**Kick-off: benchtop HPLC autosampler with a cooled sample carousel**

Analytical laboratories buy our chromatography units from the catalogue and still inject by hand. They need a sampler that works through a tray of vials overnight beside pumps and detectors they already own.

We are a small laboratory-instrument maker and expect to build 400 a year. The toolroom can make three injection moulds at most for this project, and we have no metal press tools.

**Samples**
- Standard 12 × 32 mm septum vials: 24 places as delivered, extendable to 96. Vials are loaded away from the instrument.
- From one vial to any other in 10 s or less, rinse excluded.
- Vials at 8 °C or below in a 23 °C room, using the lab's chilled water at 2 °C and 0.5 bar through quarter-inch quick-connects.
- Septa resist the needle with up to 50 N.

**Injection**
- 20 µl into a stream at up to 35 MPa, through 1.59 mm tube with 10-32 fittings.
- The needle is rinsed between samples.
- A 250 mm column of quarter-inch tube is kept at 40 °C in a 20 °C room.

**Installation**
- At most 650 mm deep, 500 mm wide and 310 mm high, fittings included, loose hoses and plugs excluded.
- At most 22 kg, so that one person can place it.
- 115 or 230 V through an IEC C14 inlet, 150 W at most. Serial data and remote start/stop each use a 9-way D-sub.

**Use and service**
- Spilled solvent must run to waste and stay away from the mains parts.
- Fingers must be kept from moving parts, and a stop control must work without the processor.
- The user changes needle and syringe with the mains parts still covered.

---

### What the brief turns into

Three loads size the mechanism. The needle pushes with 50 N. A 35 MPa injection valve needs about 1.5 N m to turn. A gas-tight syringe plunger can take 50 N. Everything else is position, temperature and liquid.

The width limit shapes the carousel. Ninety-six pockets in one row at 13.1 mm pitch need a radius of 96 × 13.1 / 2π = 200 mm. With its rim that carousel is about 416 mm across, and a 90 mm column compartment beside it makes 506 mm. Two rows, at radii of 107 and 121 mm, fit in a 260 mm well.

### Main choices

| Question | Chosen | Alternative, and why it loses |
|---|---|---|
| Vial layout | Two rows, 12 columns at 7° in each quadrant | One row: 506 mm against the 500 limit |
| Reaching both rows and the rinse | Arm swinging on one of its own guide rods | Radial slide: 36 mm of travel, with a second set of rods and a screw |
| Cooling | Fixed cold ring, vial blocks sliding on it | Coolant in the carousel: needs rotating seals. Cold air: needs a fan, an air cooler and a lid that seals |
| Piercing thrust | Straight down through block and ring | Through the carousel: 50 N × 0.121 m = 6 N m on its spindle |
| Guiding the arm | Ball bushes | Plain bushes: friction overloads the drive (below) |

### Cold vials that also stand up to the needle

Each rack carries an aluminium block with 24 pockets. The block floats 0.5 mm up and down under the rack, so its PTFE-coated sole lies flat on the cooling ring. Ring, ABS base, well liner and chassis take the needle's thrust; the moulded segment takes none.

I estimate 1.2 K/W from block to ring and 8 K/W from block to room at the unfavourable end. That gives the block 2 + 21 × 1.2 / 9.2 = 4.7 °C.

The coolant comes and goes by quarter-inch quick-connects and runs in one tube from hose to hose, so the well holds no joint. Racks lift out with their vials. The instrument leaves with three segments and one rack; the carrier already has posts, coding pins and threads for all four quadrants.

### The needle unit

The arm reaches 85 mm. It swings 31° between stops, which covers the inner row, the outer row and the wash cup. The pivot bearings are 179 mm apart, so piercing loads each with 50 × 85 / 179 = 24 N sideways.

The lead screw stands 24 mm from the pivot. Piercing therefore tips the arm with 50 × 61 = 3050 N mm. Over the 17 mm between bush centres that is 180 N, shared by two rods. Plain bushes at a friction of 0.15 would add 2 × 180 × 0.15 = 54 N to the 50 N, and the drive is rated at 60.

The sample needle is 1.0 × 0.4 mm with a closed cone, so it cuts no core from the septum. At its side port about 0.55 mm² of steel remains, which gives 90 MPa at 50 N. Held at the hub and pinned at the tip, its 52 mm buckle at about 68 N. A separate air needle round it pressurises the vial and ends above the liquid.

### What each axis needs and has

| Axis | Needs | Drive, rated |
|---|---|---|
| Carousel | 0.2 N m drag (1 kg of blocks and vials × 9.8 × 0.15 × 0.113 m) and 0.2 to bring 0.02 kg m² to 60°/s in 0.1 s | NEMA 17, 6:1 belt: 1.0 N m |
| Swing | under 0.1 N m (0.75 kg taken at 85 mm) | NEMA 17, 4:1 belt: 0.7 N m |
| Needle | 50 N | NEMA 14, 4 mm lead: 60 N |
| Injection valve | 1.5 N m | Gearmotor: 2.0 N m |
| Syringe | 50 N | NEMA 14, 2 mm lead: 80 N |

For the needle, 2π × 0.15 N m × 0.3 efficiency / 0.004 m = 71 N, so 60 N is a fair rating at low speed; the torque falls as the motor speeds up. At 0.38 efficiency the same torque gives 90 N, and the needle buckles at about 68 N. Before the needle is fitted, the arm therefore presses on a force gauge at piercing speed, and the driver's current limit is set so that the motor stalls between 60 and 65 N. One motor step turns the carousel 0.3°, and 7° is not a whole number of steps. Rounding to whole steps puts a vial at most 0.15° out, which is 0.3 mm at the outer row. The arm's half step adds as much, and the cap's 5.6 mm opening leaves the 1.6 mm air needle 2 mm each way.

The 250 µl syringe has a 60 mm stroke. One step of 0.01 mm moves 0.04 µl, 0.2% of the 20 µl loop, and a full stroke draws 12 times the loop's volume.

### Keeping liquid away from electricity

The deck turns up 17 mm inside the hood's far wall, to keep a spill from running on to the power supply below. The drip tray drains into the wash cup. Well, column trough and syringe leak tray each have a flush drain and their own hose.

The column lies in a welded trough with the heater on its dry underside. About 0.045 m² of 6 mm foam and a 9.5 mm foam lid lose some 0.4 W/K, or 8 W at 20 K. The heater mat gives 40 W.

### Materials and processes at 400 a year

| Pieces | Material | Process | What it asks of the shape |
|---|---|---|---|
| Pan, hood, deck, rear panel, bulkhead, tower face, oven cover | Steel DC01, powder coated | Laser, bend; the oven cover's corners are also welded | Open bends on the rest; threads in pressed-in nuts |
| Chassis | Galvanised steel DX51D | Laser, bend | Flanges on four sides |
| Drip tray, leak tray | Stainless 304 | Laser, bend, weld | Corners that meet |
| Oven trough | Aluminium 5052-H32 | Laser, bend, weld | Flush studs and drain |
| Front panel, segment, rack | ABS | Injection moulding | Draft, even walls; these use up the three moulds |
| Centre cover | ABS | Thermoforming | Low, rounded relief |
| Well liner | Aluminium 3003-H14 | Spinning | Round, one bend |
| Cooling ring | Aluminium 5052-H32 | Laser, mill | Flat faces, channel from below |
| Arm, swing and dispenser plates, vial block | Aluminium 6061-T6, anodised | Milling | Aligned seats bored in one set-up |
| Carrier; spindle | Aluminium 6061-T6; stainless 303 | Turning | Carrier's rim and bore in one chucking, as are the spindle's two journals |
| Needle holder; wash cup | Stainless 316; PTFE | Turning | Bores from the ends, cross holes in a jig |

Skins are 1.5 mm. Pan, hood and deck have about 0.44 m² of sheet, so 3 mm would add 5 kg and bring an 18 kg instrument to 23 kg.

Bought parts include the 40 MPa six-port valve and its loop, solvent valve, syringe, needles, motors, belts, screws, bearings, power supply and air pump.

### Leads that move

The needle motor's lead rises through a clip on the bulkhead and stands in a free bow to the motor, so the swing bends it on a radius of 16 mm or more; its bending life has to be tested. Different plug series and numbers of ways keep leads from harmful sockets.

### Assembly and service

1. Fit liner, cooling ring, spindle and belt motors to the chassis.
2. Lower in the needle unit, built on the bench; add pulleys and belts.
3. Slide on the bulkhead with valve, syringe drive and boards.
4. Fit column trough and front panel, then lower the chassis into the pan.
5. Add belt guard, hatch, rear panel, deck, carousel, drip tray and needles.
6. Close the hood and slide on the tower face.

The tower face comes off with two screws under the closed hood and exposes the syringe. The sample needle is released by a fingertight nut; the air needle unscrews from below. Belts are reached through the floor hatch.

### Check against the brief

| Target | Verdict |
|---|---|
| 400 a year, three moulds | Met: three moulds, no metal press tools |
| 24 places, extendable to 96 | Met: 24 fitted, 4 × 24 on a full carrier |
| Next vial in 10 s | To be tested: lift 2 s, half turn 3 s, lower 2 s, plus acceleration |
| 8 °C vials | To be tested: 4.7 °C estimated for the block; the vials stand 13.5 mm out of it, and their own rise has to be worked out |
| 50 N piercing | To be tested: the drive is rated at 60 N, and the needle buckles at about 68 N if the septum holds its tip |
| 20 µl at 35 MPa | Met: 20 µl loop, 40 MPa valve with 10-32 ports for 1.59 mm tube |
| Needle rinse | Provided; carry-over to be tested |
| 250 mm column at 40 °C | Fits: 270 mm over its end fittings leaves 29 mm at each end of the 328 mm trough; temperature to be tested |
| 650 × 500 × 310 mm | Met: 550 × 452 × 275 mm over sockets and couplers |
| 22 kg | To be weighed: 18 kg estimated |
| 150 W; inlet and sockets | Sockets met: C14, 115/230 V supply, two 9-way D-subs. Power to be tested: 24 V × 5 A fuse / 0.85 = 141 W |
| Spills to waste | **Missed** at the deck's edge by the tower: on both sides of the well it has no lip yet, so a spill can run into the case there, and it needs one. Elsewhere drains and lip are provided; to be tested |
| Fingers kept from moving parts | **Missed**: belts and valve coupling are guarded, needle and carousel are open |
| Stop without processor | Met: the button disables four steppers and brakes both valve motors |
| Needle and syringe service | Needle met: changed from the open front, hood on. Syringe to be tested: the hood stays on, but the plunger's thumb screw lies 11 mm below the drip tray's floor, behind the tray |

The hood has hinge blocks for a dust lid, but there is no lid or interlock. No instrument may be released without a rigid lid over needle and carousel, with a switch that opens the stop button's circuit when the lid is lifted. Still to be worked out are the lid's form round the hose couplers, its room over the raised arm's tubes, and the place and lead of the switch.

The needle motor's current limit leaves as little as 3 N below the needle's 68 N, and a tip that slides on a misplaced vial's cap may bend at less: that load must be worked out before release, and the needles thickened if it is under 65 N. No axis has an encoder, so lost steps show only at the next switch or, on the carousel, at the notches in the rack's rim. There is no leak sensor either: the drains carry a leak away but do not report it. For nights unattended, a leak sensor and a halt on lost steps are still needed.

design.py (build123d, millimetres) builds the pieces and their assembly, and ends with product, the parts list, where each made piece names the folder of its shop programs. Its other words: bodies: what moves as one, the first standing still; joins: how the copies of a body hold; joints: a tree, each at 0 in the pose drawn; stops: copies that meet at the end of a range; couples: gears, screws, belts and cables; cables: drawn only; order: each copy with the way it comes from, and how far; show: about six seconds of the product at work; yearly: how many are made in a year; spec: the ratings, loads, sizes and flows of such a product; drives: what moves each axis; tools: tool points with their payload; unit: two parts of one bought reducer or screw. Part 1 of 5:

FILE: design.py
"""Benchtop HPLC autosampler: cooled carousel, swinging needle arm, six-port injection valve and syringe dispenser."""
import math

from build123d import *


# ---------------------------------------------------------------- sizes: case
LENGTH, WIDTH, HOOD_WIDTH = 485, 430, 325
FLOOR, SEAM, DECK, TOP = 7, 100, 121, 275
SKIN, FRAME, THIN, PLATE = 1.5, 2, 1, 3  # sheet thicknesses
SEAM_GAP, CORNER_GAP = 0.3, 0.2
SHEET_EDGE = 0.3  # the cut edges of the large sheets are brushed to this radius while the blanks are flat; they are drawn square
PAN_BEND, HOOD_BEND, DECK_BEND = 2, 2.5, 6.5
HOOD_BROW, HOOD_KNEE, HOOD_TOE = 180, 249, 217
PAN_TOP, DECK_UNDER = FLOOR + SKIN, DECK - SKIN
WEB_IN = SKIN + 2 * FRAME  # where the side flanges of the inner panels begin to bend
PAN_SCREWS = [(10, 70), (79, 93), (174, 93), (349, 93), (478, 93)]
HOOD_SCREWS = [(10, 127), (147, 127)]
LIP_IN, LIP_TOP, LIP_SCREW_Z, LIP_HOLE = HOOD_WIDTH - 2 * SKIN, 138, 131, 5.5  # the deck turns up inside the hood's far wall, which keeps spills off the supply
DECK_SCREWS = [(436, 39), (436, 275)]
SUPPORTS, TRAY_SCREW, TRAY_PIN = [(231, 36), (231, 311)], -10, -17
FEET = [(x, y) for x in (40, 420) for y in (40, WIDTH - 40)]
HOSE_X, HOSE_Z, HOSE_SLOT = 451, 12.5, 8
HINGE_X, HINGE_NOTCH, HINGE_HOLES = 175.5, 18, (9, 18)
BULKHEAD_X, BULKHEAD_TOP, BULKHEAD_REACH = 110, 270, 166
BULKHEAD_FRONT, BAY_WALL = BULKHEAD_X + FRAME, 195
CHASSIS_UNDER, CHASSIS, CHASSIS_RIM, CHASSIS_SKIRT, CHASSIS_FRONT = 80, 82, 104, 61, 500
FOOT_SCREWS = [(122, y) for y in (110, 260, 390)]
CHASSIS_SCREWS = [(y, 68) for y in (146, 260, 400)]
CABLE_WINDOW, CABLE_WINDOWS = (84, 26), [(224, 100), (326, 100), (164, 29), (372, 43), (192, 235)]
HARNESS_HOLE = (128, 206)
BOW_Y, BOW_LOW, BOW_CLIP, BOW_TOP = 188, 95, 123, 151  # the needle motor's lead comes through a window, rises through a clip and arches over to the motor
HATCH, HATCH_LAP, HATCH_SCREWS = (134, 102, 394, 326), (6, 14), [(x, y) for x in (150, 264, 378) for y in (94, 334)]  # in the floor, under the belts
GUARD, GUARD_RIM, GUARD_SCREWS = (120, 107, 372, 322), 71, [(176, 124), (200, 310), (360, 310)]
FACE_FOOT, FACE_TILT, FACE_END, FACE_LOW = 200, 16, 214, 149
FACE_STUDS, FACE_STUD_HOLE, FACE_SLOT = [(159, y) for y in (30, 190)], 5.4, 2.8
FACE_SCREW_Y, FACE_SCREW_Z = (20, 205), 158
TRAY_Y, TRAY_FRONT, TRAY_UNDER, TRAY_RIM, TRAY_BACK = (9, 321), 255, 145, 152, 166
TRAY = TRAY_UNDER + THIN
GUSSET_X, GUSSET_Y, GUSSET_DEEP, GUSSET_HOLE = (205, 214, 237), TRAY_Y[0] + 2 * THIN, 7.5, (215, 141.5)  # its rear end, its heel and its tip
OVEN_X, OVEN_Y, OVEN_TOP, OVEN_NOTCHES = (127, 475), (331, 421), 130, (291, 444)
OVEN_MOUTH = (135, 341, 470, 411)  # takes a 250 mm column, 270 over its end fittings, with a fingertight nut and a capillary's bend at each end
TROUGH = tuple(v + inset for v, inset in zip(OVEN_MOUTH, (2, 1, -2, -1)))
TROUGH_UNDER, TROUGH_RIM, COLUMN_Y, OVEN_DRAIN = 90, DECK - 3, 376, (425, 392)
TROUGH_STUDS, CLIP_FOOT = [(x, COLUMN_Y) for x in (160, 305, 450)], 9
CLIP_STUDS = [(x, COLUMN_Y + CLIP_FOOT) for x in (232, 372)]
LAGGING, HEATER_AT, HEATER_SIZE, HEATER_LEADS = 6, (302, 357), (300, 22, 2), -5
BOTTLE, BOTTLE_TUBE, BOTTLE_D, BOTTLE_FLOOR, BOTTLE_THREAD = (80, 385), (119, 340), 36, 12, 7.5  # on the deck behind the hood
PANEL_WALL, PANEL_DRAFT, PANEL_CORNER = 3, 1, 1.5
PANEL_BROW, PANEL_NOSE, PANEL_CHIN, PANEL_HEEL = (498, 120.7), (545, 43), (545, 13), 9
PANEL_GROOVE, GROOVE_WALL = (56.5, 50.5), 3
PANEL_SCREWS = [(y, 69) for y in (70, 215, 360)]
INLET, SERIAL, REMOTE, INTAKE = (150, 72), (240, 80), (330, 80), (404, 46)  # on the rear panel
D_SUB_CUT = (20.6, 11.6)  # for shell size 1 of IEC 60807-3, mounted from behind
SUPPLY, SUPPLY_SIZE = (56, 300), (97, 159, 30)
PUMP, AIR_VALVE = (210, 372), (215, 345)
HOSE_D, HOSE_BARB, AIR_TUBE_D, AIR_TUBE_BARB = 6, 4.6, 2, 1.5  # hoses 6 x 4 and air tube 2 x 1.2, and the barbs that go into their bores

# ---------------------------------------------------------------- sizes: carousel
AXIS = (318, 157)
WELL_R, LINER_R, LINER_BEND = 130, 130.5, 4
LINER = CHASSIS + SKIN
RING_IN, RING_OUT, RING_THICK = 94, 122, 9.5  # the vial blocks slide on its top, which reaches past the outer row
RING_BASE, RING_BASE_OUT = 12, 126  # ring and base are both faced
RING_UNDER = LINER + RING_BASE
RING_TOP = RING_UNDER + RING_THICK
RING_HOLE_R, RING_HOLE_ANGLES = 104, range(18, 360, 40)
CHANNEL_R, CHANNEL_WIDE, CHANNEL_DEEP, CHANNEL_ENDS = 111.5, 7.2, 7.1, (217, 259)
COIL_D, COIL_WALL, COIL_BEND, COIL_STRAIGHT, COIL_FOOT, COIL_SLOT = 7, 0.8, 14, 11, 64, 9.5
COIL_Z, COIL_REACH = RING_UNDER + CHANNEL_DEEP / 2, COIL_STRAIGHT + COIL_BEND
DRAIN_ANGLE, DRAIN_WIDE, DRAIN_DEEP, DRAIN_SINK = -42, 8, 3, (7.1, 5.1)
CARRIER_R, CARRIER_UNDER, CARRIER_TOP, CARRIER_WEB, CARRIER_HOLLOW, CARRIER_EDGE = 89, 108, 125, 5, 75, 0.4
QUADRANTS = (64, 154, 244, 334)  # the last one stands empty
SEGMENT_HALF, VIAL_STEP, COLUMNS, INNER_ROW, OUTER_ROW, POCKET = 43, 7, 12, 107, 121, 12.2  # pockets for 12 x 32 vials
COLUMN_ANGLES = [(k - (COLUMNS - 1) / 2) * VIAL_STEP for k in range(COLUMNS)]
SEGMENT_IN, SEGMENT_OUT, SEGMENT_UNDER, SEGMENT_HIGH, SEGMENT_FLOOR, SEGMENT_DRAFT = 89.3, 129, 106, 17, 1.5, 0.7
INNER_WALL, END_WALL, RIM_WALL, NOTCH_WIDE, NOTCH_DEEP, RACK_NOTCH = 1.7, 1.5, 1.25, 8, 6, 3
RACK_UNDER, RACK_PLATE, RACK_HIGH, RACK_LIP, RACK_LIP_HALF, RACK_WALL = SEGMENT_UNDER + SEGMENT_HIGH, 8, 15, 74, 41, 2
SEGMENT_CORNER, RACK_CORNER = 0.75, 1  # inside radii, half the wall
SHUT_OFF = 4  # degrees of lean at the edges where the halves of a mould shut on each other
STRIP_NOTCH, STRIP_NOTCH_ANGLES = (3, 6), (-7.5, 2)
VIAL_BLOCK_IN, VIAL_BLOCK_OUT, VIAL_BLOCK_INSET, VIAL_BLOCK_FLOOR, VIAL_SEAT = 100, 127.6, 2, 4, 12
SOLE_IN, SOLE_OUT, SOLE_INSET, SOLE_GAP = 101, 124, 4, 0.6  # the block's sole, and its room in the segment's window
BLOCK_FLOAT = 0.5  # up and down under the rack, so that the sole always lies flat on the ring
BLOCK_GAP = BLOCK_FLOAT + RACK_CORNER  # under the rack's plate: the block floats clear of its rounded corners
SOLE_HIGH = SEGMENT_UNDER + SEGMENT_FLOOR + BLOCK_FLOAT - RING_TOP
POST_R, POST_D, POST_HIGH, POST_ANGLES = 81, 10, 10, (21.5, 45)
PIN_R, PIN_CODES = 82, (2, -20, -31, -10)  # each quadrant has its own pin angle, and a rack has a socket for each
SOCKET_RIB, SOCKET_GAP = (-37, 8), 0.5  # from and to; over the carrier
STUD_Z, STUD_COLUMNS, STUD_PAD = 119.5, (COLUMN_ANGLES[2], COLUMN_ANGLES[7]), 2.5  # the driver goes through these columns' notches
COVER_R, COVER_THICK, COVER_FOOT, COVER_HIGH, COVER_TURN = 75, 2, 56, 19, 8
CROSS_HALF, CROSS_R, CROSS_ROOT, COVER_DIMPLE = 16.5, 50, 23, 3
COVER_SCREW_R, COVER_SCREW_ANGLES = 71, (54, 144, 234, 324)
HOUSING_UNDER, BEARING_LOW, BEARING_HIGH, HOUSING_TOP = 76, 78, 98, 106
HOUSING_SCREW_R, CAP_SCREW_R, HUB_SCREW_R, THIRDS = 25.5, 17, 13, (60, 180, 300)
PULLEY_UNDER, PULLEY_WIDE, PULLEY_HUB = 54, 9, 16
BELT_PITCH, BELT_WIDE, PINION, CAROUSEL_TEETH, SWING_TEETH, CAROUSEL_BELT, SWING_BELT = 2, 6, 20, 120, 80, 500, 232
FLAG_R, FLAG_SCREW_R, SENSOR_HOLES, SENSOR_EAR, SENSOR_STANDOFF = 46.5, 13, 9.5, 3, 4

# ---------------------------------------------------------------- sizes: needle unit and dispenser
ARM_REACH, ARM_POSE, ARM_WASH, ARM_UNDER, ARM_TOP, ARM_WIDE = 85, 10, 26, 158, 172, 13
SWING_OVERRUN, STOP_SLOT = 1.5, 9  # past the inner row and the wash cup, to the stops
NEEDLE_ANGLE = QUADRANTS[1] + COLUMN_ANGLES[2]
SCREW_OFFSET, ROD_OFFSET, SENSOR_OFFSET = 24, -30, -15
SWING_FOOT, BLOCK, SPAN, BUMPER = 127, 8, 102, 8
SWING_HEAD = SWING_FOOT + BLOCK + SPAN
BUSH_D, BUSH_LONG, BUSH_WALL, BUSH_GLUE = 15, 17, 2.5, 0.03  # ball bushes LM8S, two end to end on each rod
HUB_UNDER, HUB_HIGH = 145, 2 * BUSH_LONG
LIFT = (SWING_FOOT + BLOCK + BUMPER - HUB_UNDER, SWING_HEAD - BUMPER - HUB_UNDER - HUB_HIGH)
PIVOT_HOUSING, PIVOT_SCREWS, PIVOT_DOWELS, PIVOT_BEARING = 10, 16, [(8, 15), (-8, -15)], 7
PIVOT_TOP, PIVOT_RELIEF = BULKHEAD_TOP - FRAME, 17  # chassis and bulkhead bear on the outer rings, and clear the inner
NEEDLE_LEAD, SYRINGE_LEAD, NUT_SCREWS, RETAINER_R, FLAT = 4, 2, 8, 11, 0.5
AIR_PORT, NEEDLE_TIP, AIR_TIP, HOLDER_UNDER = 162, 113, 135, 156  # the air needle ends under the septum and over the liquid
NEEDLE_D, NEEDLE_BORE, NEEDLE_POINT, AIR_NEEDLE_D, AIR_NEEDLE_BORE, AIR_HUB = 1, 0.4, 1.5, 1.6, 1.2, 3.5
ARM_SENSOR, ARM_HOLES = 54, (56, 73)
GUIDE_BOX, GUIDE_HIGH, GUIDE_SCREWS = (205, 222.5, 250, 282), 4.5, [(232, 241), (215, 263)]
GUIDE_FUNNEL, GUIDE_BRIDGE, SEAL_CORD, SEAL_SQUEEZED = (6, 2.4), 269, 1.5, 1.2
BAR_BOX, BAR_HIGH, BAR_PIN, BAR_SCREW = (200.5, 211, 253.5, 222), 7, (220, 216.5), (243, 216.5)  # the pin stands over the vials, so it is flush below
UNION, UNION_HIGH = (213, 298), 36
SENSOR_BLOCK, SENSOR_POST, SENSOR_EYE, SENSOR_SCREW = (256, 290), 20, 12, 4
VIAL_EYE_HIGH, VIAL_EYE_D, VIAL_EYE_LONG = 15.5, 5, 16  # over the deck: level with the caps
INNER_EYE_LONG, INNER_EYE_BORE, INNER_EYE_HOLE = 5, 4.5, 5.5  # a second vial sensor looks down from the tray bar on the inner row, which the outer row screens
INNER_LEAD_D, INNER_LEAD_HOLE, INNER_LEAD_DEEP, INNER_LEAD_HIGH = 1.2, 2, 5, 5  # its lead leaves the bar's far side, over the guide
RIM_EYE_HIGH, RIM_EYE_D, RIM_EYE_LONG, RIM_EYE_R = 2.5, 3, 18, 133  # level with the notches, and square to the tape behind them
DISPENSER, DISPENSER_FOOT, DISPENSER_SPAN, DISPENSER_RODS, DISPENSER_SCREWS = (131, 60), 46, 110, 26, 20
DISPENSER_HEAD = DISPENSER_FOOT + BLOCK + DISPENSER_SPAN
SLIDER_HIGH, SLIDER_WEB, PLUNGER_LEDGE, SYRINGE_OFFSET, ZERO_OFFSET, SOLVENT_Z = HUB_HIGH, 11, 24, 45, 16, 242
SLIDER_UNDER = DISPENSER_HEAD - BUMPER - SLIDER_HIGH
STROKE = DISPENSER_SPAN - 2 * BUMPER - SLIDER_HIGH
BARREL_TOP, BARREL_LONG, DEAD_GAP = SOLVENT_Z - 12.5, 70, 1.5
LEAK_TRAY, LEAK_UNDER, LEAK_RIM, LEAK_TAB = (BULKHEAD_FRONT, 97, 160, 129), 52, 71, 86  # under the syringe, its plunger and the solvent valve's ports
LEAK_SCREWS, LEAK_DRAIN, LEAK_HOSE_X = [(y, 79) for y in (105, 121)], (141, 113), 127
VALVE, VALVE_X, VALVE_SCREWS, PORT_R, PORT_LEAN = (295, 222), 160, 11, 7.5, 30
SOLVENT_SCREWS, ACTUATOR_LONG = 22, 80
OLDHAM_X, OLDHAM_D, OLDHAM_HUB, OLDHAM_DISC, OLDHAM_TENON, OLDHAM_PIN = 118, 25, 11, 10, (6, 4), 2.5
BRACKET_Y, BRACKET_FRONT, BRACKET_Z, BRACKET_HOLE = 272, 210, (160, 210), (201.5, 175)
GUTTER_AT, GUTTER_FALL, GUTTER_SIZE, GUTTER_HOLES = (148, BRACKET_Y + PLATE, 182), 4, (56, 43), [(17, 14), (44, 14)]  # behind the bracket
COUPLING_GUARD_X, COUPLING_GUARD, COUPLING_GUARD_HOLES = (116, 154), (278, 206, 312, 239), [(124, 197), (140, 197)]
BRACKET_SCREWS = [(262, 204), (262, 232)]
COUPLERS = [((226, 3, DECK + 7), -38), ((232, 22, DECK + 7), -10)]
HOSE_DROP, HOSE_LANES = 157.5, [(11.5, 22), (24.4, 33)]

BOARD, STANDOFF, BOARD_INSET = 1.6, 8, 5
DRIVER_SIZE, DRIVER_AT = (176, 90), (188, 122)  # wide and high; its corner on the back of the bulkhead
PROCESSOR_SIZE, PROCESSOR_AT = (116, 76), (312, 120)
PANEL_BOARD_SIZE, PANEL_BOARD_AT, PANEL_BOARD_X = (100, 28), (265, 18), 528
DRIVER_PLUGS = {name: (17 + 16 * k, 8) for k, name in enumerate(("heater", "swing", "needle", "carousel", "pump", "air", "feed", "syringe"))} | {"valve": (30, 83), "solvent": (60, 83)}
DRIVER_MIDDLE = (DRIVER_PLUGS["pump"][0] + DRIVER_PLUGS["air"][0]) // 2  # a third pair of standoffs takes the push on the plugs
PROCESSOR_PLUGS = ({name: (18 + 16 * k, 7) for k, name in enumerate(("oven", "vial", "down", "up", "swing", "carousel"))}
                   | {name: (18 + 16 * k, 69) for k, name in enumerate(("remote", "serial", "valve", "solvent", "zero", "panel"))} | {"stop": (14, 24), "marker": (14, 50), "rim": (78, 52), "inner": (42, 35.5)})
PANEL_PLUGS = {"panel": (18, 14), "display": (35, 14)}
DRIVER_RIBBON, PROCESSOR_RIBBON, KEYPAD_PLUG = (8, 43), (108, 40), (78, 21)
# JST wire-to-board series: pitch, length beyond the end pins, width, height when mated, and amperes a contact
PLUG_SERIES = {"PH": (2, 3.9, 4.5, 8, 2), "EH": (2.5, 5, 3.8, 8, 3), "XH": (2.5, 4.9, 5.8, 10, 3), "VH": (3.96, 3.9, 8.5, 16.5, 10)}
# Each pin-out has a series and a number of ways of its own, so a lead fits only where it does no harm; the display's short lead reaches no other board.
PLUG_KINDS = {"Plug": ("XH", 4, {"driver": ("swing", "needle", "carousel", "syringe"), "panel": ("display",)}),
              "Feed plug": ("VH", 2, {"driver": ("feed",)}),
              "Air plug": ("XH", 2, {"driver": ("pump", "air")}),
              "Heater plug": ("XH", 3, {"driver": ("heater",)}),
              "Valve plug": ("XH", 5, {"driver": ("valve", "solvent")}),
              "Input plug": ("PH", 2, {"processor": ("oven", "stop")}),
              "Contact plug": ("PH", 3, {"processor": ("valve", "solvent", "remote")}),
              "Sensor plug": ("PH", 4, {"processor": ("vial", "down", "up", "swing", "carousel", "zero", "rim", "inner")}),
              "Marker plug": ("EH", 2, {"processor": ("marker",)}),
              "Serial plug": ("EH", 3, {"processor": ("serial",)}),
              "Bus plug": ("EH", 4, {"processor": ("panel",), "panel": ("panel",)})}
PLUG_KIND = {(board, name): kind for kind, (_, _, boards) in PLUG_KINDS.items() for board, names in boards.items() for name in names}

PITCH = {2: 0.4, 3: 0.5, 4: 0.7, 5: 0.8, 6: 1}
CLEAR = {2: 2.4, 3: 3.4, 4: 4.5}
CLINCH = {3: (4.2, 6.3, 1.5), 4: (5.4, 7.9, 2)}  # hole, body and height of a self-clinching nut
STANDOFF_HOLE = 4.24  # self-clinching M3 standoffs ask for 4.22 to 4.30
SINK, PROUD, WASHER = {3: (5.9, 3.9), 4: (8, 6)}, 0.2, 0.8  # countersink and hole for a DIN 965 head, which stands a little proud
LEAD_IN = 0.4
BEARING_FIT, DOWEL_FIT = 0.01, 0.03  # their seats are this much under size
SHOULDER_D, SHOULDER_THREAD, SHOULDER_HOLE = 4, 4.5, 4.2  # M3 shoulder screws seat on the metal, and press no plastic
PIN_HOLE = 3.1  # slips over a pin or screw of 3, and still locates it
UP, DOWN, FORE, AFT, FAR, NEAR = (0, 0, 1), (0, 0, -1), (1, 0, 0), (-1, 0, 0), (0, 1, 0), (0, -1, 0)
HANGING, STANDING = (Align.CENTER, Align.CENTER, Align.MAX), (Align.CENTER, Align.CENTER, Align.MIN)
CUT, KEEP, FLIP = Mode.SUBTRACT, Mode.INTERSECT, Rot(180, 0, 0)


# ---------------------------------------------------------------- places worked out from the sizes
def polar(r, angle, about=(0, 0)):
    return about[0] + r * math.cos(math.radians(angle)), about[1] + r * math.sin(math.radians(angle))


def pitch_r(teeth):
    return teeth * BELT_PITCH / (2 * math.pi)


def centres(belt, teeth):
    """Distance between the pinion and a pulley that a belt of this length gives."""
    free, step = belt - math.pi * (pitch_r(teeth) + pitch_r(PINION)), pitch_r(teeth) - pitch_r(PINION)
    return round((free + math.sqrt(free ** 2 - 8 * step ** 2)) / 4, 1)


def face_x(z):
    """The outside of the tower's sloping face at height z."""
    return FACE_FOOT - (z - TRAY) * math.tan(math.radians(FACE_TILT))


def arm_angle(row):
    """The arm's heading that puts the needle on a circle of vials."""
    apart = math.dist(PIVOT, AXIS)
    return math.degrees(math.atan2(AXIS[1] - PIVOT[1], AXIS[0] - PIVOT[0]) + math.acos((apart ** 2 + ARM_REACH ** 2 - row ** 2) / (2 * apart * ARM_REACH)))


def facing(point, way):
    """A place whose z points out of the work, toward the head of a screw."""
    return Plane(origin=point, z_dir=way).location


def on(way, level, points):
    """Places on the face at that level which looks that way; points give the other two coordinates."""
    k = [abs(v) for v in way].index(1)
    return [facing((*p[:k], level, *p[k:]), way) for p in points]


def within(frame, places):
    return [frame * p for p in places]


def pair(half, along_y=False, about=(0, 0)):
    return [(about[0], about[1] + s * half) if along_y else (about[0] + s * half, about[1]) for s in (-1, 1)]


def square(half, about=(0, 0)):
    return [(about[0] + a * half, about[1] + b * half) for a in (-1, 1) for b in (-1, 1)]


def behind(places, grip):
    """Places on the far face of what these screws go through."""
    return [p * Pos(0, 0, -grip) * FLIP for p in places]


def board_holes(size):
    middle = [DRIVER_MIDDLE] if size == DRIVER_SIZE else []
    return [(u, v) for u in (BOARD_INSET, *middle, size[0] - BOARD_INSET) for v in (BOARD_INSET, size[1] - BOARD_INSET)]


def board_frame(x, corner):
    """A board stands upright with its parts toward the rear."""
    return Plane(origin=(x, *corner), x_dir=NEAR, z_dir=AFT).location


NEEDLE = polar(OUTER_ROW, NEEDLE_ANGLE, AXIS)
PIVOT = polar(-ARM_REACH, ARM_POSE, NEEDLE)
ARM_INNER = arm_angle(INNER_ROW)
SWING_ENDS = (round(ARM_INNER - SWING_OVERRUN, 1), ARM_WASH + SWING_OVERRUN)
STATIONS = [polar(ARM_REACH, a, PIVOT) for a in (ARM_INNER, ARM_POSE, ARM_WASH)]
CAROUSEL_MOTOR = polar(centres(CAROUSEL_BELT, CAROUSEL_TEETH), 180, AXIS)
SWING_MOTOR = polar(centres(SWING_BELT, SWING_TEETH), 90, PIVOT)
TURNTABLE, SWING, DISPENSING = Pos(*AXIS), Pos(*PIVOT) * Rot(0, 0, ARM_POSE), Pos(*DISPENSER)
SENSOR_LEAD = (SENSOR_BLOCK[0] + SENSOR_EYE - 1.5, SENSOR_BLOCK[1] + 29)
RIM_EYE_ANGLE = math.degrees(math.atan2(SENSOR_BLOCK[1] - AXIS[1], SENSOR_BLOCK[0] + SENSOR_EYE - AXIS[0]))
RIM_EYE_OUT = (*polar(1, RIM_EYE_ANGLE), 0)
INNER_EYE = (AXIS[0] - math.sqrt(INNER_ROW ** 2 - (BAR_PIN[1] - AXIS[1]) ** 2), BAR_PIN[1])
SYRINGE = (DISPENSER[0], DISPENSER[1] + SYRINGE_OFFSET)
RING_HOLES = [polar(RING_HOLE_R, a) for a in RING_HOLE_ANGLES]
COIL_ENDS = [(polar(CHANNEL_R, a), a + turn) for a, turn in zip(CHANNEL_ENDS, (90, -90))]  # where the coil leaves its circle, and its heading there
COOLANT_PORTS = [polar(COIL_REACH, way, at) for at, way in COIL_ENDS]
RETAINERS = [polar(RETAINER_R, a) for a in (135, 315)]
DRAIN = polar(RING_HOLE_R, DRAIN_ANGLE)
HOUSING_HOLES, CAP_HOLES, HUB_HOLES = ([polar(r, a) for a in THIRDS] for r in (HOUSING_SCREW_R, CAP_SCREW_R, HUB_SCREW_R))
HUB_DOWEL = (HUB_SCREW_R, 0)
POSTS = [polar(POST_R, q + a) for q in QUADRANTS for a in POST_ANGLES]
PINS = [polar(PIN_R, q + a) for q, a in zip(QUADRANTS, PIN_CODES)]
COVER_HOLES = [polar(COVER_SCREW_R, a) for a in COVER_SCREW_ANGLES]
POCKETS = [polar(r, a) for a in COLUMN_ANGLES for r in (INNER_ROW, OUTER_ROW)]
RACK_HOLES = [polar((INNER_ROW + OUTER_ROW) / 2, k * VIAL_STEP) for k in (-4, 0, 4)]
STUD_ANGLES = [q + a for q in QUADRANTS for a in STUD_COLUMNS]
FACE_OUT = (math.cos(math.radians(FACE_TILT)), 0, math.sin(math.radians(FACE_TILT)))
FACE_PLACES = [facing((face_x(FACE_SCREW_Z), y, FACE_SCREW_Z), FACE_OUT) for y in FACE_SCREW_Y]
PAN_PLACES = on(NEAR, 0, PAN_SCREWS) + on(FAR, WIDTH, PAN_SCREWS)
LIP_SCREWS = [(x, LIP_SCREW_Z) for x, _ in HOOD_SCREWS]
HOOD_PLACES = on(NEAR, 0, HOOD_SCREWS) + on(FAR, HOOD_WIDTH, LIP_SCREWS)
TRAY_PINS = [BAR_PIN, (SUPPORTS[0][0] + TRAY_PIN, SUPPORTS[0][1])]
GUTTER = Pos(*GUTTER_AT) * Rot(0, GUTTER_FALL, 0)
GUTTER_PLACES = within(GUTTER, on(FAR, THIN, GUTTER_HOLES))
BLOCK_SCREW = (SENSOR_BLOCK[0] + SENSOR_SCREW, SENSOR_BLOCK[1])
HINGES = [Pos(HINGE_X, HINGE_NOTCH, TOP - SKIN), Pos(HINGE_X, HOOD_WIDTH - HINGE_NOTCH, TOP - SKIN) * Rot(0, 0, 180)]
HINGE_PLACES = [h * Pos(0, y, SKIN) for h in HINGES for y in HINGE_HOLES]
PIVOT_HOLES = pair(PIVOT_SCREWS, True, PIVOT)
DISPENSER_HOLES = [(DISPENSER[1] + s * DISPENSER_SCREWS, z + BLOCK / 2) for z in (DISPENSER_FOOT, DISPENSER_HEAD) for s in (-1, 1)]
ACTUATOR_HOLES, SOLVENT_HOLES = pair(14, True, VALVE), pair(SOLVENT_SCREWS, False, (SYRINGE[1], SOLVENT_Z))
SUPPLY_HOLES, PUMP_HOLES, AIR_VALVE_HOLES = pair(39, True), pair(20), pair(8)
INLET_HOLES, SERIAL_HOLES = pair(20), pair(12.5)
DRIVER_FRAME, PROCESSOR_FRAME = (board_frame(BULKHEAD_X - STANDOFF, c) for c in (DRIVER_AT, PROCESSOR_AT))
PANEL_BOARD_FRAME = board_frame(PANEL_BOARD_X, PANEL_BOARD_AT)
BOARD_PLACES = [f * Pos(*p) for f, size in ((DRIVER_FRAME, DRIVER_SIZE), (PROCESSOR_FRAME, PROCESSOR_SIZE)) for p in board_holes(size)]
PANEL_BOARD_PLACES = [PANEL_BOARD_FRAME * Pos(*p) for p in board_holes(PANEL_BOARD_SIZE)]
SLOPE_DOWN = Vector(PANEL_NOSE[0] - PANEL_BROW[0], 0, PANEL_NOSE[1] - PANEL_BROW[1])
SLOPE = Plane(origin=Vector(PANEL_BROW[0], WIDTH / 2, PANEL_BROW[1]) + SLOPE_DOWN / 2, x_dir=FAR, z_dir=(-SLOPE_DOWN.Z, 0, SLOPE_DOWN.X)).location
DISPLAY_AT, KEYPAD_SLOT, STOP_BUTTON = (-70, 5), (-28, -22), SLOPE * Pos(175, -15)
SENSORS = [TURNTABLE * Rot(0, 0, 90) * Pos(FLAG_R, 0, CHASSIS - SENSOR_STANDOFF) * FLIP, SWING * Pos(FLAG_R, 0, CHASSIS - SENSOR_STANDOFF) * FLIP,
           SWING * Pos(SENSOR_OFFSET, 0, SWING_HEAD) * Rot(0, 0, 90) * FLIP, DISPENSING * Pos(ZERO_OFFSET, 0, DISPENSER_HEAD) * Rot(0, 0, 90) * FLIP]
SENSOR_PLACES = [s * Pos(*p, SENSOR_EAR) for s in SENSORS for p in pair(SENSOR_HOLES)]
SWITCH_STANDOFFS = [p * Pos(0, 0, -SENSOR_EAR - SENSOR_STANDOFF) for p in SENSOR_PLACES[:4]]

# Every screw into thin sheet runs in a self-clinching nut: their places by thread and sheet
CLINCH_NUTS = {
    3: {"Drip tray": behind(FACE_PLACES, SKIN + THIN), "Deck": on(DOWN, DECK_UNDER, [BLOCK_SCREW]),
        "Bulkhead": on(AFT, BULKHEAD_X, SOLVENT_HOLES + LEAK_SCREWS), "Rear panel": within(Pos(0, *INLET), on(FORE, FRAME, INLET_HOLES))},
    4: {"Rear panel": behind(PAN_PLACES[::5] + HOOD_PLACES[:1], SKIN + FRAME) + on(NEAR, LIP_IN - FRAME, LIP_SCREWS[:1]),
        "Base pan": on(UP, PAN_TOP, HATCH_SCREWS), "Valve bracket": on(FORE, BULKHEAD_FRONT + PLATE, BRACKET_SCREWS),
        "Bulkhead": behind(PAN_PLACES[1::5] + HOOD_PLACES[1:2], SKIN + FRAME) + on(NEAR, LIP_IN - FRAME, LIP_SCREWS[1:]) + on(UP, PAN_TOP + FRAME, FOOT_SCREWS),
        "Chassis": behind(PAN_PLACES[2:5] + PAN_PLACES[7:], SKIN + FRAME) + on(FORE, BULKHEAD_FRONT + FRAME, CHASSIS_SCREWS)
        + within(TURNTABLE, on(DOWN, CHASSIS_UNDER, HOUSING_HOLES))},
}
# Earth studs: the sheet, its thickness, the flush head's place, the way of the stud and that of its tag
EARTHS = [*[("Rear panel", FRAME, (0, 100, z), FORE, FAR) for z in (56, 24, 40)], ("Base pan", SKIN, (14, 180, FLOOR), UP, NEAR), ("Bulkhead", FRAME, (BULKHEAD_FRONT, 108, 34), AFT, NEAR),
          ("Hood", SKIN, (30, HOOD_WIDTH, 175), NEAR, DOWN), ("Deck", SKIN, (50, 400, DECK), DOWN, NEAR)]
EARTH_STUDS = [Plane(origin=at, x_dir=tag, z_dir=way).location for _, _, at, way, tag in EARTHS]
EARTH_TAGS = [stud * Pos(0, 0, earth[1]) for stud, earth in zip(EARTH_STUDS, EARTHS)]


# ---------------------------------------------------------------- sketches and features
def outline(*corners):
    """A polygon; a third number rounds that corner."""
    if sum(a[0] * b[1] - b[0] * a[1] for a, b in zip(corners, corners[1:] + corners[:1])) < 0:
        corners = corners[::-1]
    with BuildSketch() as s:
        Polygon(*[c[:2] for c in corners], align=None)
        for u, v, r in (c for c in corners if len(c) > 2 and c[2]):
            fillet(s.vertices().sort_by_distance((u, v, 0))[0], r)
    return s.sketch


def rect(u0, v0, u1, v1, r=0):
    return outline((u0, v0, r), (u1, v0, r), (u1, v1, r), (u0, v1, r))


def discs(d, *points):
    with BuildSketch() as s:
        with Locations(*(points or [(0, 0)])):
            Circle(d / 2)
    return s.sketch


def slots(long, wide, points, angle=0):
    with BuildSketch() as s:
        with Locations(*points):
            SlotOverall(long, wide, rotation=angle)
    return s.sketch


def hexagon(flats):
    with BuildSketch() as s:
        RegularPolygon(flats / 2, 6, major_radius=False)
    return s.sketch


def strip(t, r, *line):
    """Section of a bent sheet: line is one face, the thickness lies to its left, r is the inside radius."""
    ways = [(Vector(*b) - Vector(*a)).normalized() for a, b in zip(line, line[1:])]
    one, other = [], []
    for p, a, b in zip(line, ways[:1] + ways, ways + ways[-1:]):
        turn, middle = a.cross(b).Z, (a + b) * (t / (1 + a.dot(b)))
        radii = (0, 0) if abs(turn) < 1e-9 else (r + t, r) if turn > 0 else (r, r + t)
        one.append((*p, radii[0]))
        other.append((p[0] - middle.Y, p[1] + middle.X, radii[1]))
    return outline(*one, *other[::-1])


def slab(axis, start, end, sketch, mode=Mode.ADD):
    """Extrudes a sketch along x, y or z; the sketch is drawn in the other two coordinates."""
    plane, way = {"x": (Plane.YZ.offset(start), FORE), "y": (Plane.XZ.offset(-start), FAR), "z": (Plane.XY.offset(start), UP)}[axis]
    extrude(sketch.moved(plane.location), end - start, dir=way, mode=mode)


def turned(*profile, mode=Mode.ADD, half=180):
    """Revolves a profile of (radius, z) about z, all round or by half to each side of x."""
    revolve(outline(*profile).moved(Rot(0, 0, -half if half < 180 else 0) * Plane.XZ.location), Axis.Z, 2 * half, mode=mode)


def bar(d, z0, z1, edge=LEAD_IN):
    """Profile of a round bar with both ends chamfered."""
    return [(0, z0), (d / 2 - edge, z0), (d / 2, z0 + edge), (d / 2, z1 - edge), (d / 2 - edge, z1), (0, z1)]


def sleeve(bore, d, high, edge=0.3):
    """Profile of a tube with chamfered ends."""
    a, b = bore / 2, d / 2
    return [(a + edge, 0), (b - edge, 0), (b, edge), (b, high - edge), (b - edge, high), (a + edge, high), (a, high - edge), (a, edge)]


def drill(places, d, depth, point=False):
    with Locations(*places):
        Cylinder(d / 2, depth, align=HANGING, mode=CUT)
        if point:
            with Locations((0, 0, -depth)):
                Cone(0, d / 2, 0.3 * d, align=HANGING, mode=CUT)


def tap(places, d, depth):
    """A blind tapped hole: the thread, and three pitches of tap drill under it."""
    drill(places, d, depth)
    drill(places, d - PITCH[d], depth + 3 * PITCH[d], point=True)


def countersink(places, d, hole):
    with Locations(*places):
        Cone(hole / 2, d / 2, (d - hole) / 2, align=HANGING, mode=CUT)


def seat(places, d, depth, point=False):
    """A reamed or bored hole with its lead-in."""
    drill(places, d, depth, point)
    countersink(places, d + 2 * LEAD_IN, d)


def sink_screws(places, d=4):
    countersink(places, *SINK[d])
    drill(places, SINK[d][1], SKIN)


def insert_holes(sheet, t):
    """The holes for this sheet's self-clinching nuts and earth studs."""
    for d, nuts in CLINCH_NUTS.items():
        for place in nuts.get(sheet, []):
            drill([place], CLINCH[d][0], t)
    for tag, earth in zip(EARTH_TAGS, EARTHS):
        if earth[0] == sheet:
            drill([tag], 4, t)


def welded_pan(box, floor, rim, t):
    """Four walls bent from a floor, whose outside lies at that level; they meet at the corners, which are welded."""
    way, relief, ear = (1 if rim > floor else -1), 2 * t + SEAM_GAP, t + CORNER_GAP
    for axis, across, (a0, b0, a1, b1) in (("x", "y", box), ("y", "x", (box[1], box[0], box[3], box[2]))):
        slab(axis, a0 + relief, a1 - relief, strip(t, t, *[(b0, rim), (b0, floor), (b1, floor), (b1, rim)][::way]))
        for b in (b0, b1 - t):
            slab(across, b, b + t, rect(a0 + ear, floor + way * relief, a1 - ear, rim))


def drain_hole(place):
    """For a spigot whose flare lies flush, so that the floor drains dry."""
    countersink([place], *DRAIN_SINK)
    drill([place], DRAIN_SINK[1], SKIN)


def tapered(places, d, high, draft=1, mode=Mode.ADD):
    """A boss or core pin that is d across at its place and narrows along z."""
    with Locations(*places):
        Cone(d / 2, d / 2 - high * math.tan(math.radians(draft)), high, align=STANDING, mode=mode)


# ---------------------------------------------------------------- case
def make_base_pan():
    with BuildPart() as p:
        slab("x", 0, LENGTH, strip(SKIN, PAN_BEND, (0, SEAM), (0, FLOOR), (WIDTH, FLOOR), (WIDTH, SEAM)))
        sink_screws(PAN_PLACES)
        for x, y in ((HOSE_X, 0), (HOSE_X, WIDTH - 9), (OVEN_DRAIN[0], WIDTH - 9), (LEAK_HOSE_X, WIDTH - 9)):  # hose slots run right through the bends
            slab("y", y, y + 9, slots(30, HOSE_SLOT, [(x, HOSE_Z + HOSE_SLOT / 2 - 15)], 90), CUT)
        drill(on(DOWN, FLOOR, FOOT_SCREWS), CLEAR[4], SKIN)
        insert_holes("Base pan", SKIN)
        slab("z", FLOOR, PAN_TOP, rect(*HATCH, 4), CUT)
        for at, holes in ((SUPPLY, SUPPLY_HOLES), (PUMP, PUMP_HOLES), (AIR_VALVE, AIR_VALVE_HOLES)):
            drill(within(Pos(*at), on(DOWN, FLOOR, holes)), CLEAR[3], SKIN)
        slab("z", FLOOR, PAN_TOP, slots(60, 4, [(56, 70 + 10 * k) for k in range(10)]), CUT)  # air inlet
    return p.part


def make_floor_hatch():
    (x0, y0, x1, y1), (u, v) = HATCH, HATCH_LAP
    with BuildPart() as p:
        slab("z", 0, THIN, rect(x0 - u, y0 - v, x1 + u, y1 + v, 6))
        drill(on(UP, THIN, HATCH_SCREWS), CLEAR[4], THIN)
    return p.part


def make_belt_guard():  # keeps fingers, hoses and leads off both belts, and comes out through the hatch
    (x0, y0, x1, y1), under, relief = GUARD, GUARD_FLOOR - SKIN, 2 * SKIN + 0.5
    with BuildPart() as p:
        slab("x", x0 + relief, x1 - relief, strip(SKIN, SKIN, (y0, GUARD_RIM), (y0, under), (y1, under), (y1, GUARD_RIM)))
        slab("y", y0 + relief, y1 - relief, strip(SKIN, SKIN, (x0, GUARD_RIM), (x0, under), (x1, under), (x1, GUARD_RIM)))
        slab("y", y1 - SKIN, y1, slots(36, 8, [(STATIONS[2][0], GUARD_RIM)], 90), CUT)  # for the waste hose
        slab("z", under, GUARD_RIM, outline((x0, y0), (LEAK_TRAY[2] + 3, y0), (LEAK_TRAY[2] + 3, LEAK_TRAY[3] + 3, 3), (x0, LEAK_TRAY[3] + 3)), CUT)  # the leak tray fills this corner
        drill(on(DOWN, under, GUARD_SCREWS), CLEAR[4], SKIN)
    return p.part


def make_hood():
    with BuildPart() as p:
        slab("x", 0, HOOD_TOE, strip(SKIN, HOOD_BEND, (HOOD_WIDTH, DECK + SKIN + SEAM_GAP), (HOOD_WIDTH, TOP), (0, TOP), (0, SEAM + SEAM_GAP)))
        slab("y", 0, HOOD_WIDTH, outline((HOOD_BROW, TOP), (HOOD_BROW, HOOD_KNEE), (HOOD_TOE, DECK + 3), (HOOD_TOE, TOP)), CUT)
        for y in (HINGE_NOTCH, HOOD_WIDTH - HINGE_NOTCH):
            slab("z", TOP - SKIN, TOP, rect(HINGE_X - 3, y - 4, HOOD_BROW, y + 4), CUT)
        sink_screws(HOOD_PLACES)
        sink_screws(HINGE_PLACES, 3)
        insert_holes("Hood", SKIN)
    return p.part


def cup_hole():
    """For the wash cup's shank with its flat"""
    with BuildSketch() as s:
        Circle(CUP_R + 0.25)
        add(rect(-CUP_R, -2 * CUP_R, CUP_R, -CUP_FLAT - 0.25), mode=CUT)
    return s.sketch


def make_deck():
    lip_end = HOOD_TOE - SKIN
    with BuildPart() as p:
        slab("x", 0, LENGTH, strip(SKIN, DECK_BEND, (WIDTH, SEAM + SEAM_GAP), (WIDTH, DECK), (0, DECK), (0, SEAM + SEAM_GAP)))
        slab("z", SEAM, DECK, rect(0, 0, HOOD_TOE + SEAM_GAP, HOOD_WIDTH + SKIN), CUT)
        slab("x", 0, lip_end, strip(SKIN, SKIN, (HOOD_WIDTH + 5, DECK), (LIP_IN + SKIN, DECK), (LIP_IN + SKIN, LIP_TOP)))
        slab("y", LIP_IN, HOOD_WIDTH, outline((lip_end, LIP_TOP), (lip_end - 4, LIP_TOP), (lip_end, DECK + 6)), CUT)
        drill(on(NEAR, LIP_IN, LIP_SCREWS), LIP_HOLE, SKIN)
        slab("z", DECK_UNDER, DECK, discs(2 * WELL_R, AXIS), CUT)
        slab("z", DECK_UNDER, DECK, rect(HOOD_TOE, AXIS[1] - 86, HOOD_TOE + 8, AXIS[1] + 86), CUT)  # blunts the well's horns
        slab("z", DECK_UNDER, DECK, rect(*OVEN_MOUTH, 3), CUT)
        sink_screws(on(UP, DECK, DECK_SCREWS))
        drill(on(UP, DECK, SUPPORTS), CLEAR[4], SKIN)
        slab("z", DECK_UNDER, DECK, cup_hole().moved(Pos(*STATIONS[2])), CUT)
        drill(on(UP, DECK, [(SENSOR_BLOCK[0] + SENSOR_POST, SENSOR_BLOCK[1])]), 5.2, SKIN)
        drill(on(UP, DECK, [SENSOR_LEAD, BOTTLE_TUBE]), 9, SKIN)
        drill(on(UP, DECK, [BOTTLE]), 4, SKIN)
        insert_holes("Deck", SKIN)
    return p.part


def cross_wall(x, low, high):
    """The stepped web that the rear panel and the bulkhead share."""
    slab("x", x, x + FRAME, outline((WEB_IN, low), (WIDTH - WEB_IN, low), (WIDTH - WEB_IN, DECK_UNDER - 3), (WIDTH - WEB_IN - 3, DECK_UNDER),
                                    (LIP_IN - 2 * FRAME, DECK_UNDER), (LIP_IN - 2 * FRAME, high), (WEB_IN, high)))


def side_flange(x, reach, y, z0, z1):
    """A flange of a cross wall that lies against the case wall at y and runs to x = reach."""
    inward, forward = (1 if y < 10 else -1), reach > x
    heel = x if forward else x + FRAME
    line = [(heel, y + inward * 10), (heel, y), (reach, y)]
    slab("z", z0, z1, strip(FRAME, FRAME, *(line if (inward > 0) == forward else line[::-1])))


def make_rear_panel():
    with BuildPart() as p:
        cross_wall(0, PAN_TOP + 1, TOP - SKIN - 1)
        side_flange(0, 20, SKIN, 14, TOP - 7)
        side_flange(0, 20, WIDTH - SKIN, 14, 110)
        side_flange(0, 20, LIP_IN, DECK, TOP - 7)
        insert_holes("Rear panel", FRAME)
        slab("x", 0, FRAME, rect(INLET[0] - 14, INLET[1] - 24, INLET[0] + 14, INLET[1] + 24, 2), CUT)
        u, v = (size / 2 for size in D_SUB_CUT)
        for y, z in (SERIAL, REMOTE):  # D-sub 9 cut-outs, with ears for the screw locks
            slab("x", 0, FRAME, rect(y - u, z - v, y + u, z + v, 2), CUT)
            slab("x", 0, FRAME, slots(math.dist(*SERIAL_HOLES) + PIN_HOLE, PIN_HOLE, [(y, z)]), CUT)
        drill(on(AFT, 0, [INTAKE]), 9, FRAME)
        slab("x", 0, FRAME, slots(80, 4, [(y, 170 + 9 * k) for y in (68, 162, 256) for k in range(10)]), CUT)
    return p.part


def cable_window(grow):
    u, v = (size / 2 + grow for size in CABLE_WINDOW)
    return rect(-u, -v, u, v, 8 + grow)

def make_bulkhead():
    x = BULKHEAD_X
    with BuildPart() as p:
        cross_wall(x, PAN_TOP + 2 * FRAME, BULKHEAD_TOP - 2 * FRAME)
        slab("y", 12, WIDTH - 12, strip(FRAME, FRAME, (x, 20), (x, PAN_TOP), (x + 20, PAN_TOP)))
        slab("y", 12, HOOD_WIDTH - 12, strip(FRAME, FRAME, (BULKHEAD_REACH, BULKHEAD_TOP), (x, BULKHEAD_TOP), (x, BULKHEAD_TOP - 10)))
        for y in (SKIN, WIDTH - SKIN):
            side_flange(x, 70, y, 80, CHASSIS_RIM)
        side_flange(x, 156, SKIN, DECK - 3, 142)
        side_flange(x, BAY_WALL, LIP_IN, DECK, BULKHEAD_TOP - 5)  # the dark far wall of the bay
        slab("y", LIP_IN - FRAME, LIP_IN, outline((HOOD_BROW - 1, TOP), (HOOD_BROW - 1, HOOD_KNEE), (BAY_WALL, 195), (BAY_WALL, TOP)), CUT)
        insert_holes("Bulkhead", FRAME)
        for middle in CABLE_WINDOWS:
            slab("x", x, x + FRAME, cable_window(0).moved(Pos(*middle)), CUT)
        for vent in ((20, 222, 70, 252), (20, 70, 92, 112), (220, 22, 315, 54)):
            slab("x", x, x + FRAME, rect(*vent, 8), CUT)
        drill(on(AFT, x, CHASSIS_SCREWS + DISPENSER_HOLES + BRACKET_SCREWS), CLEAR[4], FRAME)
        drill(on(AFT, x, ACTUATOR_HOLES), CLEAR[3], FRAME)
        drill(on(AFT, x, [VALVE]), 12.2, FRAME)
        drill(on(AFT, x, [(SYRINGE[1], SOLVENT_Z)]), 25.4, FRAME)
        drill([b * Pos(0, 0, -STANDOFF) for b in BOARD_PLACES], STANDOFF_HOLE, FRAME)
        drill(on(UP, BULKHEAD_TOP, PIVOT_HOLES), CLEAR[4], FRAME)
        slab("z", PIVOT_TOP, BULKHEAD_TOP, slots(20 + PIVOT_RELIEF, PIVOT_RELIEF, [(PIVOT[0] + 10, PIVOT[1])]), CUT)  # slides over the pivot rod; its edge bears the outer ring
        drill(on(UP, BULKHEAD_TOP, FACE_STUDS), FACE_STUD_HOLE, FRAME)
    return p.part


def make_chassis():
    low, top, back, notch = CHASSIS_UNDER, CHASSIS, BULKHEAD_FRONT, (166, LEAK_TRAY[3] + 2)
    play = math.degrees((STOP_SLOT - 8) / 2 / -ROD_OFFSET)
    with BuildPart() as p:
        slab("z", low, top, outline((back + 4, notch[1]), (*notch, 6), (notch[0], WEB_IN), (LENGTH - 0.5, WEB_IN), (LENGTH - 0.5, WIDTH - WEB_IN), (back + 4, WIDTH - WEB_IN)))
        slab("x", notch[0], LENGTH - 0.5, strip(FRAME, FRAME, (SKIN, CHASSIS_RIM), (SKIN, low), (9, low)))
        slab("x", notch[0], LENGTH - 0.5, strip(FRAME, FRAME, (WIDTH - 9, low), (WIDTH - SKIN, low), (WIDTH - SKIN, CHASSIS_RIM)))
        slab("y", 13, WIDTH - 13, strip(FRAME, FRAME, (CHASSIS_FRONT, CHASSIS_SKIRT), (CHASSIS_FRONT, top), (LENGTH - 10, top)))
        slab("y", notch[1] + 4, WIDTH - 12, strip(FRAME, FRAME, (back + 10, top), (back, top), (back, CHASSIS_SKIRT)))
        insert_holes("Chassis", FRAME)
        drill(on(FORE, CHASSIS_FRONT, PANEL_SCREWS), CLEAR[4], FRAME)
        for window in ((175, 338, 290, 412), (320, 338, 435, 412), (178, 18, 215, 78)):
            slab("z", low, top, rect(*window, 8), CUT)
        for about, angle in ((CAROUSEL_MOTOR, 0), (SWING_MOTOR, 90)):  # NEMA 17 faces, slotted to tension the belts
            slab("z", low, top, slots(27.2, 22.2, [about], angle), CUT)
            slab("z", low, top, slots(8.4, CLEAR[3], square(15.5, about), angle), CUT)
        drill(within(TURNTABLE, on(UP, top, [(0, 0)])), LINER_CENTRE, FRAME)
        with BuildSketch() as stop:  # the rear rod of the swing frame runs in this slot, whose ends are the stops
            SlotArc(Edge.make_circle(-ROD_OFFSET, start_angle=180 + SWING_ENDS[0] + play, end_angle=180 + SWING_ENDS[1] - play), STOP_SLOT)
        slab("z", low, top, stop.sketch.moved(Pos(*PIVOT)), CUT)
        drill(within(TURNTABLE, on(UP, top, RING_HOLES)) + on(UP, top, DECK_SCREWS + SUPPORTS + GUARD_SCREWS + PIVOT_HOLES + TROUGH_STUDS), CLEAR[4], FRAME)
        drill(on(UP, top, [PIVOT]), PIVOT_RELIEF, FRAME)  # its edge bears the pivot's outer ring
        drill(within(Pos(*PIVOT), on(UP, top, PIVOT_DOWELS)), PIN_HOLE, FRAME)
        drill(within(TURNTABLE, on(UP, top, COOLANT_PORTS)) + on(UP, top, [HARNESS_HOLE]), 14, FRAME)
        drill(on(UP, top, STATIONS[2:]), 9, FRAME)
        drill(within(TURNTABLE, on(UP, top, [DRAIN])), 8, FRAME)
        drill([s * FLIP for s in SWITCH_STANDOFFS], STANDOFF_HOLE, FRAME)
    return p.part


DECK_SPACER_D, DECK_SPACER_HIGH, DECK_SPACER_THREAD, DECK_SPACER_SINK = 10, DECK_UNDER - CHASSIS, 11, 5.4
GUARD_FLOOR = CHASSIS_UNDER - DECK_SPACER_HIGH


def make_deck_spacer():  # four carry the deck and three the belt guard
    ends = on(UP, DECK_SPACER_HIGH, [(0, 0)]) + on(DOWN, 0, [(0, 0)])
    with BuildPart() as p:
        turned(*bar(DECK_SPACER_D, 0, DECK_SPACER_HIGH))
        tap(ends, 4, DECK_SPACER_THREAD)
        countersink(ends, DECK_SPACER_SINK, 4)
    return p.part


def make_tower_face():  # the syringe's service cover: it carries no lead, and with its two screws out it slides forward off its studs, under the closed hood
    knee, top = face_x(HOOD_KNEE), BULKHEAD_TOP - FRAME
    foot = Plane(origin=(face_x(FACE_LOW), 0, FACE_LOW), x_dir=FAR, z_dir=FACE_OUT).location
    with BuildPart() as p:
        slab("y", 2, FACE_END, strip(SKIN, SKIN, (face_x(FACE_LOW), FACE_LOW), (knee, HOOD_KNEE), (knee, top), (150, top)))
        drill(FACE_PLACES, CLEAR[3], SKIN)
        slab("z", top - SKIN, top, slots(20 + FACE_SLOT, FACE_SLOT, [(x - 10, y) for x, y in FACE_STUDS]), CUT)
        for y0, y1 in ((0, TRAY_Y[0] + 2 * THIN), (BAR_BOX[1] - 0.5, FACE_END)):  # over the tray's rim and bar
            extrude(rect(y0, 0, y1, 5.5).moved(foot), SKIN, dir=-Vector(FACE_OUT), mode=CUT)
    return p.part


def make_drip_tray():  # its corners are welded, it drains into the wash cup, and nothing stands out below it over the vials
    (y0, y1), front, under = TRAY_Y, TRAY_FRONT, TRAY_UNDER
    behind, relief, ear = (SKIN + THIN) / FACE_OUT[0], 2 * THIN + SEAM_GAP, THIN + CORNER_GAP
    heel, knee, rim, lip = ((face_x(z) - behind, z) for z in (under, under + relief, TRAY_RIM, TRAY_BACK))
    with BuildPart() as p:
        slab("y", y0 + relief, y1 - relief, strip(THIN, THIN, lip, heel, (front, under), (front, TRAY_RIM)))
        slab("x", heel[0] + 2, front - relief, strip(THIN, THIN, (y0, TRAY_RIM), (y0, under), (y1, under), (y1, TRAY_RIM)))
        for line in ((lip, knee), ((front, knee[1]), (front, TRAY_RIM))):
            slab("y", y0 + ear, y1 - ear, strip(THIN, THIN, *line))
        for y in (y0, y1 - THIN):
            slab("y", y, y + THIN, outline((knee[0] + ear, knee[1]), (front - ear, knee[1]), (front - ear, TRAY_RIM), (rim[0] + ear, TRAY_RIM)))
        step = Vector(face_x(TRAY_RIM + 1), TRAY_RIM + 1)
        across, along = Vector(-FACE_OUT[0], -FACE_OUT[2]) * 5, Vector(-FACE_OUT[2], FACE_OUT[0]) * 20
        slab("y", FACE_END, y1, outline(*[(q.X, q.Y) for q in (step, step + along, step + along + across, step + across)]), CUT)  # the back is low in the bay
        insert_holes("Drip tray", THIN)
        drill(on(UP, TRAY, [BAR_SCREW, UNION, (SUPPORTS[1][0] + TRAY_SCREW, SUPPORTS[1][1])]), CLEAR[3], THIN)
        drill(on(UP, TRAY, TRAY_PINS), 3, THIN)
        drill(on(UP, TRAY, [INNER_EYE]), INNER_EYE_HOLE, THIN)  # under the bar
        drill(on(UP, TRAY, GUIDE_SCREWS), STANDOFF_HOLE, THIN)
        drill(on(UP, TRAY, STATIONS[:2]), 4, THIN)
        drill(on(UP, TRAY, STATIONS[2:]), 9, THIN)
    return p.part


def make_tray_gusset():  # stiffens the tray's near end
    (rear, heel, tip), low, place = GUSSET_X, TRAY_UNDER - GUSSET_DEEP, on(NEAR, GUSSET_Y, [GUSSET_HOLE])
    with BuildPart() as p:
        slab("y", GUSSET_Y, GUSSET_Y + SKIN, outline((rear, TRAY_UNDER), (rear, low, 1), (heel, low, 2), (tip, TRAY_UNDER - 1), (tip, TRAY_UNDER)))
        drill(place, 2.5, SKIN)
        countersink(place, 4, 2.5)
    return p.part


def make_valve_gutter():  # slopes forward under the injection valve, and leads a leak past the motor into the drip tray
    long, wide = GUTTER_SIZE
    with BuildPart() as p:
        slab("x", 0, long, strip(THIN, THIN, (0, 19), (0, 0), (wide, 0), (wide, 7)))
        drill(on(FAR, THIN, GUTTER_HOLES), CLEAR[3], THIN)
    return p.part


def make_coupling_guard():  # wraps the valve's coupling, and leaves no gap that a finger passes
    (y0, z0, y1, z1), wall = COUPLING_GUARD, BRACKET_Y + PLATE + THIN
    with BuildPart() as p:
        slab("x", *COUPLING_GUARD_X, strip(THIN, THIN, (wall, z0 - 14), (wall, z0), (y1, z0), (y1, z1), (y0, z1)))
        slab("z", z0 - 14, z0 + THIN, rect(GUTTER_AT[0] - 1, BRACKET_Y, COUPLING_GUARD_X[1], wall + 2 * THIN), CUT)  # clears the gutter
        drill(on(FAR, wall, COUPLING_GUARD_HOLES), CLEAR[3], THIN)
    return p.part
